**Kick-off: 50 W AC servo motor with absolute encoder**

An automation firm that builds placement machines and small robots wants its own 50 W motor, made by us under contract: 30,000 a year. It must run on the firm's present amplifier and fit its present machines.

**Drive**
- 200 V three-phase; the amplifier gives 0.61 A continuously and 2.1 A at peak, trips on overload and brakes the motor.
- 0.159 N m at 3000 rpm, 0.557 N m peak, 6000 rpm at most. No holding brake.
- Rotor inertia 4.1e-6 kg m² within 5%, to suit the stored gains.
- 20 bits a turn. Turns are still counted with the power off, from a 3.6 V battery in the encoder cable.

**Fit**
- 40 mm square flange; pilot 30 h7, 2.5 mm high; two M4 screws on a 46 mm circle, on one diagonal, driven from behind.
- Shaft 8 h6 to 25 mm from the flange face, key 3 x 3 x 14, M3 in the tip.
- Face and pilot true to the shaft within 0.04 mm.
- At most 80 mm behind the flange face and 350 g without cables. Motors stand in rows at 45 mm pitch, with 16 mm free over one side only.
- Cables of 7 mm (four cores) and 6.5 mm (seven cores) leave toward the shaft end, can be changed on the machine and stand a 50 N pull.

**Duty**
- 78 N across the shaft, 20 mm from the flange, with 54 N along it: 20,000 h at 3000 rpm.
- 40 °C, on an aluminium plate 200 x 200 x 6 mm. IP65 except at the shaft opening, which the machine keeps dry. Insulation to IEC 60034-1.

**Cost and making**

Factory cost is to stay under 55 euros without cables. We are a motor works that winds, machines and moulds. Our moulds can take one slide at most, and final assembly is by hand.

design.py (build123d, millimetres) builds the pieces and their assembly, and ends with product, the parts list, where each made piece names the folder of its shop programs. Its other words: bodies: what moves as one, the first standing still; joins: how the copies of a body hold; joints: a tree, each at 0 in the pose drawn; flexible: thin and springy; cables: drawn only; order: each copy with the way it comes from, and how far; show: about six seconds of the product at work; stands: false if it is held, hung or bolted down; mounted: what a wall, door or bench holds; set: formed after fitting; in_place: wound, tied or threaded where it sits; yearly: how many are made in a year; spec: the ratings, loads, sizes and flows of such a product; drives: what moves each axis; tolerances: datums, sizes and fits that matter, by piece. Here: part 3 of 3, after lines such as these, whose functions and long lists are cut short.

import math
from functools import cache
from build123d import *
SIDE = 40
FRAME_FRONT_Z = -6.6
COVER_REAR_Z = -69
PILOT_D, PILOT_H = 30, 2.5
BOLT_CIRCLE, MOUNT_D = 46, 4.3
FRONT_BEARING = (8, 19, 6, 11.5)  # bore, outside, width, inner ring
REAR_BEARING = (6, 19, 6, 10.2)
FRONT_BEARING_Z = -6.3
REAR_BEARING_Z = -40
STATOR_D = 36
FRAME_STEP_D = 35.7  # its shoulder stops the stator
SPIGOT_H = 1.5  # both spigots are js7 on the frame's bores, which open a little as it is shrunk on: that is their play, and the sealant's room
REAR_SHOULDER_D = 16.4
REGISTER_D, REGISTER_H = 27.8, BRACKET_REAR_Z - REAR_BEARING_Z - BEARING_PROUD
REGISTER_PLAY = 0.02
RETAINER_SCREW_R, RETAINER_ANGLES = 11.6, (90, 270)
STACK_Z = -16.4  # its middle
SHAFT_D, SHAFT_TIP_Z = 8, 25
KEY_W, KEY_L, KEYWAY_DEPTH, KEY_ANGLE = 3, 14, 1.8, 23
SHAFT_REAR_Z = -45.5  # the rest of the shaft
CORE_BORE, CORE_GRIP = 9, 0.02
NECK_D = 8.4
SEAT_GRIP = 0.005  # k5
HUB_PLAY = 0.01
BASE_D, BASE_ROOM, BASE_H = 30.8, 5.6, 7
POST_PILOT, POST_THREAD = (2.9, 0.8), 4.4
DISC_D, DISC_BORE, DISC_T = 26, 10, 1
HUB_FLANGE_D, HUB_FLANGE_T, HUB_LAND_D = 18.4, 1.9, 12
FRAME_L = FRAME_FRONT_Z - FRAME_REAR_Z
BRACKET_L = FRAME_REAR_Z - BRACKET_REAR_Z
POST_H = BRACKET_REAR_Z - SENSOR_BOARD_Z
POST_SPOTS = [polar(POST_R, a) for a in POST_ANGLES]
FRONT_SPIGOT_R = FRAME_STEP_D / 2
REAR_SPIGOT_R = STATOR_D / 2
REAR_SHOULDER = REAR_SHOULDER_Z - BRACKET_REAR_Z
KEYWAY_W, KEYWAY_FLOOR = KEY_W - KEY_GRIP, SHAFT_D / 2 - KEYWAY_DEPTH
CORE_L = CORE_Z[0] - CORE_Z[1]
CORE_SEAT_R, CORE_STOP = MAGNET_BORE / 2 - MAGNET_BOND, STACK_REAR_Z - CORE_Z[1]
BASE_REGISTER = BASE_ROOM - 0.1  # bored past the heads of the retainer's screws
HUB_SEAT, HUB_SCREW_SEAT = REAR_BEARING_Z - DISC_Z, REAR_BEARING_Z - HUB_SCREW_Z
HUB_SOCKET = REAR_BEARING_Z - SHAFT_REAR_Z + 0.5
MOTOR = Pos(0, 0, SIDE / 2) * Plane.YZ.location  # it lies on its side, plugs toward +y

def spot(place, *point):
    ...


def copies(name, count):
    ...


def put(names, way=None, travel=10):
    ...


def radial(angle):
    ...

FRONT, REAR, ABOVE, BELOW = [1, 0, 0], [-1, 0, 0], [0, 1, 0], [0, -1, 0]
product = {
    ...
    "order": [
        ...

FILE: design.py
        {"group": "rotor", "steps": [
            put("Shaft-1"),
            put("Rotor core-1", REAR, 42),
            put("Rotor magnet-1", FRONT, 52),
            put(["Front bearing inner ring-1", "Front bearing outer ring-1"], FRONT, 35)]},
        {"group": "hub", "steps": [put("Disc hub-1"), put("Encoder code disc-1", REAR, 5), put("Turn magnet-1", REAR, 5)]},
        {"group": "sensor board", "steps": [put("Sensor board-1"), put("Encoder chip-1", FRONT, 5), put("Stacker pins-1", REAR, 5)]},
        {"group": "main board", "steps": [put("Main board-1"), put("Lead header-1", REAR, 5), put("Stacker socket-1", FRONT, 5)]},
        {"group": "cover", "steps": [put("Encoder cover-1"), put(["Insert-1", "Insert-2"], ABOVE, 5), put("Magnetic shield-1", FRONT, 35),
                                     put("Encoder socket-1", ABOVE, 5), put("Label-1", REAR, 5)]},
        *[{"group": f"{plug.lower()} plug", "steps": [put(f"{plug} plug shell-1"), put(f"{plug} plug contacts-1", BELOW, 15),
                                                      *[put(f"{plug} cable {name}-1", FRONT, 5) for name in ("grommet", "ferrule", "clamp")]]} for plug in ("Power", "Encoder")],
        {"group": "earth screw", "steps": [put("Earth screw-1"), put("Earth lock washer-1", FRONT, 8)]},
        put("Rear bracket-1"),
        put(["Rear bearing inner ring-1", "Rear bearing outer ring-1"], REAR),
        put("Bearing retainer-1", REAR),
        put(copies("Retainer screw with thread lock", 2), REAR),
        put("@rotor", FRONT, 25),  # pressed in while a sleeve backs the rear bearing's inner ring
        put("@stator", FRONT, 65),
        put("Wave washer-1", FRONT, 30),
        put("Front bracket-1", FRONT, 35),
        put(copies("Tie screw with thread lock", 2), FRONT, 40),
        put("@earth screw", REAR, 15),
        put("Encoder base-1", REAR, 15),
        put(copies("Base screw with thread lock", 2), REAR, 20),
        put("@hub", REAR, 15),
        put("Hub screw with thread lock-1", REAR, 12),
        put("@sensor board", REAR),
        put(copies("Standoff with thread lock", 2), REAR),
        put("@main board", REAR),  # it plugs onto the sensor board; a run under current then stores the disc's run-out and its angle to the poles

        put(copies("Board screw with thread lock", 2), REAR),
        put("Lead plug-1", BELOW, 4),  # it hangs on the cover's socket, and is plugged in with the cover held close
        put("Cover gasket-1", REAR, 30),
        put("@cover", REAR, 35),
        put(copies("Cover screw with thread lock", 2), REAR, 40),
        put("Key-1", radial(KEY_ANGLE), 5),
        put(["Power plug gasket-1", "Encoder plug gasket-1"], ABOVE),
        put("@power plug", ABOVE),
        put("@encoder plug", ABOVE),
        put([*copies("Power plug screw", 2), *copies("Encoder plug screw", 2)], ABOVE, 18),
    ],
    "show": [{"move": {"shaft": 90}, "seconds": 0.8}, {"move": {"shaft": -90}, "seconds": 1}, {"move": {"shaft": 1080}, "seconds": 2.6, "steady": True},
             {"move": {"shaft": 720}, "seconds": 1.6}],
    "tolerances": {
        "Front bracket": {"general": "ISO 2768-mK", "datums": [[0, SIDE / 2 - 1, FRAME_FRONT_Z], [FRONT_SPIGOT_R, 0, FRAME_FRONT_Z - SPIGOT_H / 2]],
                          "features": [{"at": [PILOT_D / 2, 0, 1], "size": "h7", "position": 0.03},
                                       {"at": [FRONT_BEARING[1] / 2, 0, FRONT_BEARING_Z / 2], "size": "H7", "position": 0.03, "ra": 0.8},
                                       {"at": [FRONT_SPIGOT_R, 0, FRAME_FRONT_Z - SPIGOT_H / 2], "size": "js7"}]},
        "Stator frame": {"general": "ISO 2768-mK", "datums": [[0, SIDE / 2 - 1, 0], [0, STATOR_D / 2, FRAME_L / 2]],
                         "features": [{"at": [0, STATOR_D / 2, FRAME_L / 2], "size": "H7"},
                                      {"at": [0, FRAME_STEP_D / 2, FRAME_L - SPIGOT_H], "size": "H7", "position": 0.02}]},
        "Rear bracket": {"general": "ISO 2768-mK", "datums": [[0, SIDE / 2 - 1, 0], [REAR_BEARING[1] / 2, 0, REAR_SHOULDER / 2]],
                         "features": [{"at": [0, REAR_SPIGOT_R, BRACKET_L + SPIGOT_H / 2], "size": "js7", "position": 0.03},
                                      {"at": [REAR_BEARING[1] / 2, 0, REAR_SHOULDER / 2], "size": "H7", "ra": 0.8},
                                      {"at": [REGISTER_PLAY - REGISTER_D / 2, 0, -REGISTER_H / 2], "size": "h7", "position": 0.03},
                                      {"at": [(REAR_SHOULDER_D + REAR_BEARING[1]) / 4, 0, REAR_SHOULDER], "place": 0.03},
                                      {"at": [-RETAINER_SCREW_R, 0, -REGISTER_H], "place": 0.03}]},
        "Rotor core": {"general": "ISO 2768-mK", "datums": [[CORE_BORE / 2, 0, CORE_L / 2]],
                       "features": [{"at": [CORE_BORE / 2, 0, CORE_L / 2], "size": "H6"}, {"at": [CORE_SEAT_R, 0, CORE_L / 2], "size": "h8", "position": 0.03}]},
        # on the sizes as drawn, js5 is the bearings' k5, and the keyway's flank, measured from the other, gives P9
        "Shaft": {"general": "ISO 2768-mK",
                  "features": [{"at": [-SHAFT_D / 2, 0, SHAFT_TIP_Z / 2], "size": "h6", "ra": 0.8},
                               {"at": [-(CORE_BORE + CORE_GRIP) / 2, 0, STACK_Z], "size": "js5"},
                               *[{"at": [-(bore + SEAT_GRIP) / 2, 0, z + width / 2], "size": "js5", "ra": 0.4}
                                 for z, (bore, _, width, _) in ((FRONT_BEARING_Z, FRONT_BEARING), (REAR_BEARING_Z, REAR_BEARING))],
                               {"at": [(HUB_PLAY - REAR_BEARING[0]) / 2, 0, SHAFT_REAR_Z + 2], "size": "h6"},
                               {"at": [KEYWAY_FLOOR + 0.5, KEYWAY_W / 2, SHAFT_TIP_Z - KEY_L / 2], "place": 0.012}]},
        "Disc hub": {"general": "ISO 2768-fH", "datums": [[(NECK_D + REAR_BEARING[0]) / 4 + 0.2, 0, 0], [REAR_BEARING[0] / 2, 0, HUB_SOCKET / 2]],
                     "features": [{"at": [REAR_BEARING[0] / 2, 0, HUB_SOCKET / 2], "size": "H7"},
                                  {"at": [(HUB_LAND_D + DISC_BORE) / 4, 0, HUB_SEAT], "place": 0.03}]},
        "Encoder base": {"general": "ISO 2768-mK", "datums": [[0, -(REGISTER_D + BASE_D) / 4, 0], [0, -REGISTER_D / 2, -BASE_REGISTER / 2]],
                         "features": [{"at": [0, -REGISTER_D / 2, -BASE_REGISTER / 2], "size": "H8"},
                                      *[{"at": [x + POST_PILOT[0] / 2 + 0.4, y, -POST_H], "place": 0.05} for x, y in POST_SPOTS],
                                      *[{"at": [x + POST_PILOT[0] / 2, y, -POST_H - POST_PILOT[1] / 2], "size": "h10", "position": 0.08} for x, y in POST_SPOTS]]},
    },
    "stands": False,
    "mounted": ["Front bracket-1"],
    "spec": {
        "size": [SHAFT_TIP_Z - COVER_REAR_Z, None, SIDE], "grams": 300, "volts": 200, "watts": 50, "rpm": 3000, "ambient": 40,
        "ip": 65,  # but for the shaft's opening, which has no oil seal
        "mates": [["Front bracket-1", f"PCD {BOLT_CIRCLE}"], ["Shaft-1", "M3"]],
        "loads": [{"on": "Shaft-1", "newtons": 78, "way": [0, 0, -1], "at": spot(MOTOR, 0, 0, 20)},
                  {"on": "Shaft-1", "newtons": 54, "way": REAR, "at": spot(MOTOR, 0, 0, SHAFT_TIP_Z)},
                  {"joint": "shaft", "newton_metres": 0.557}],
    },
}
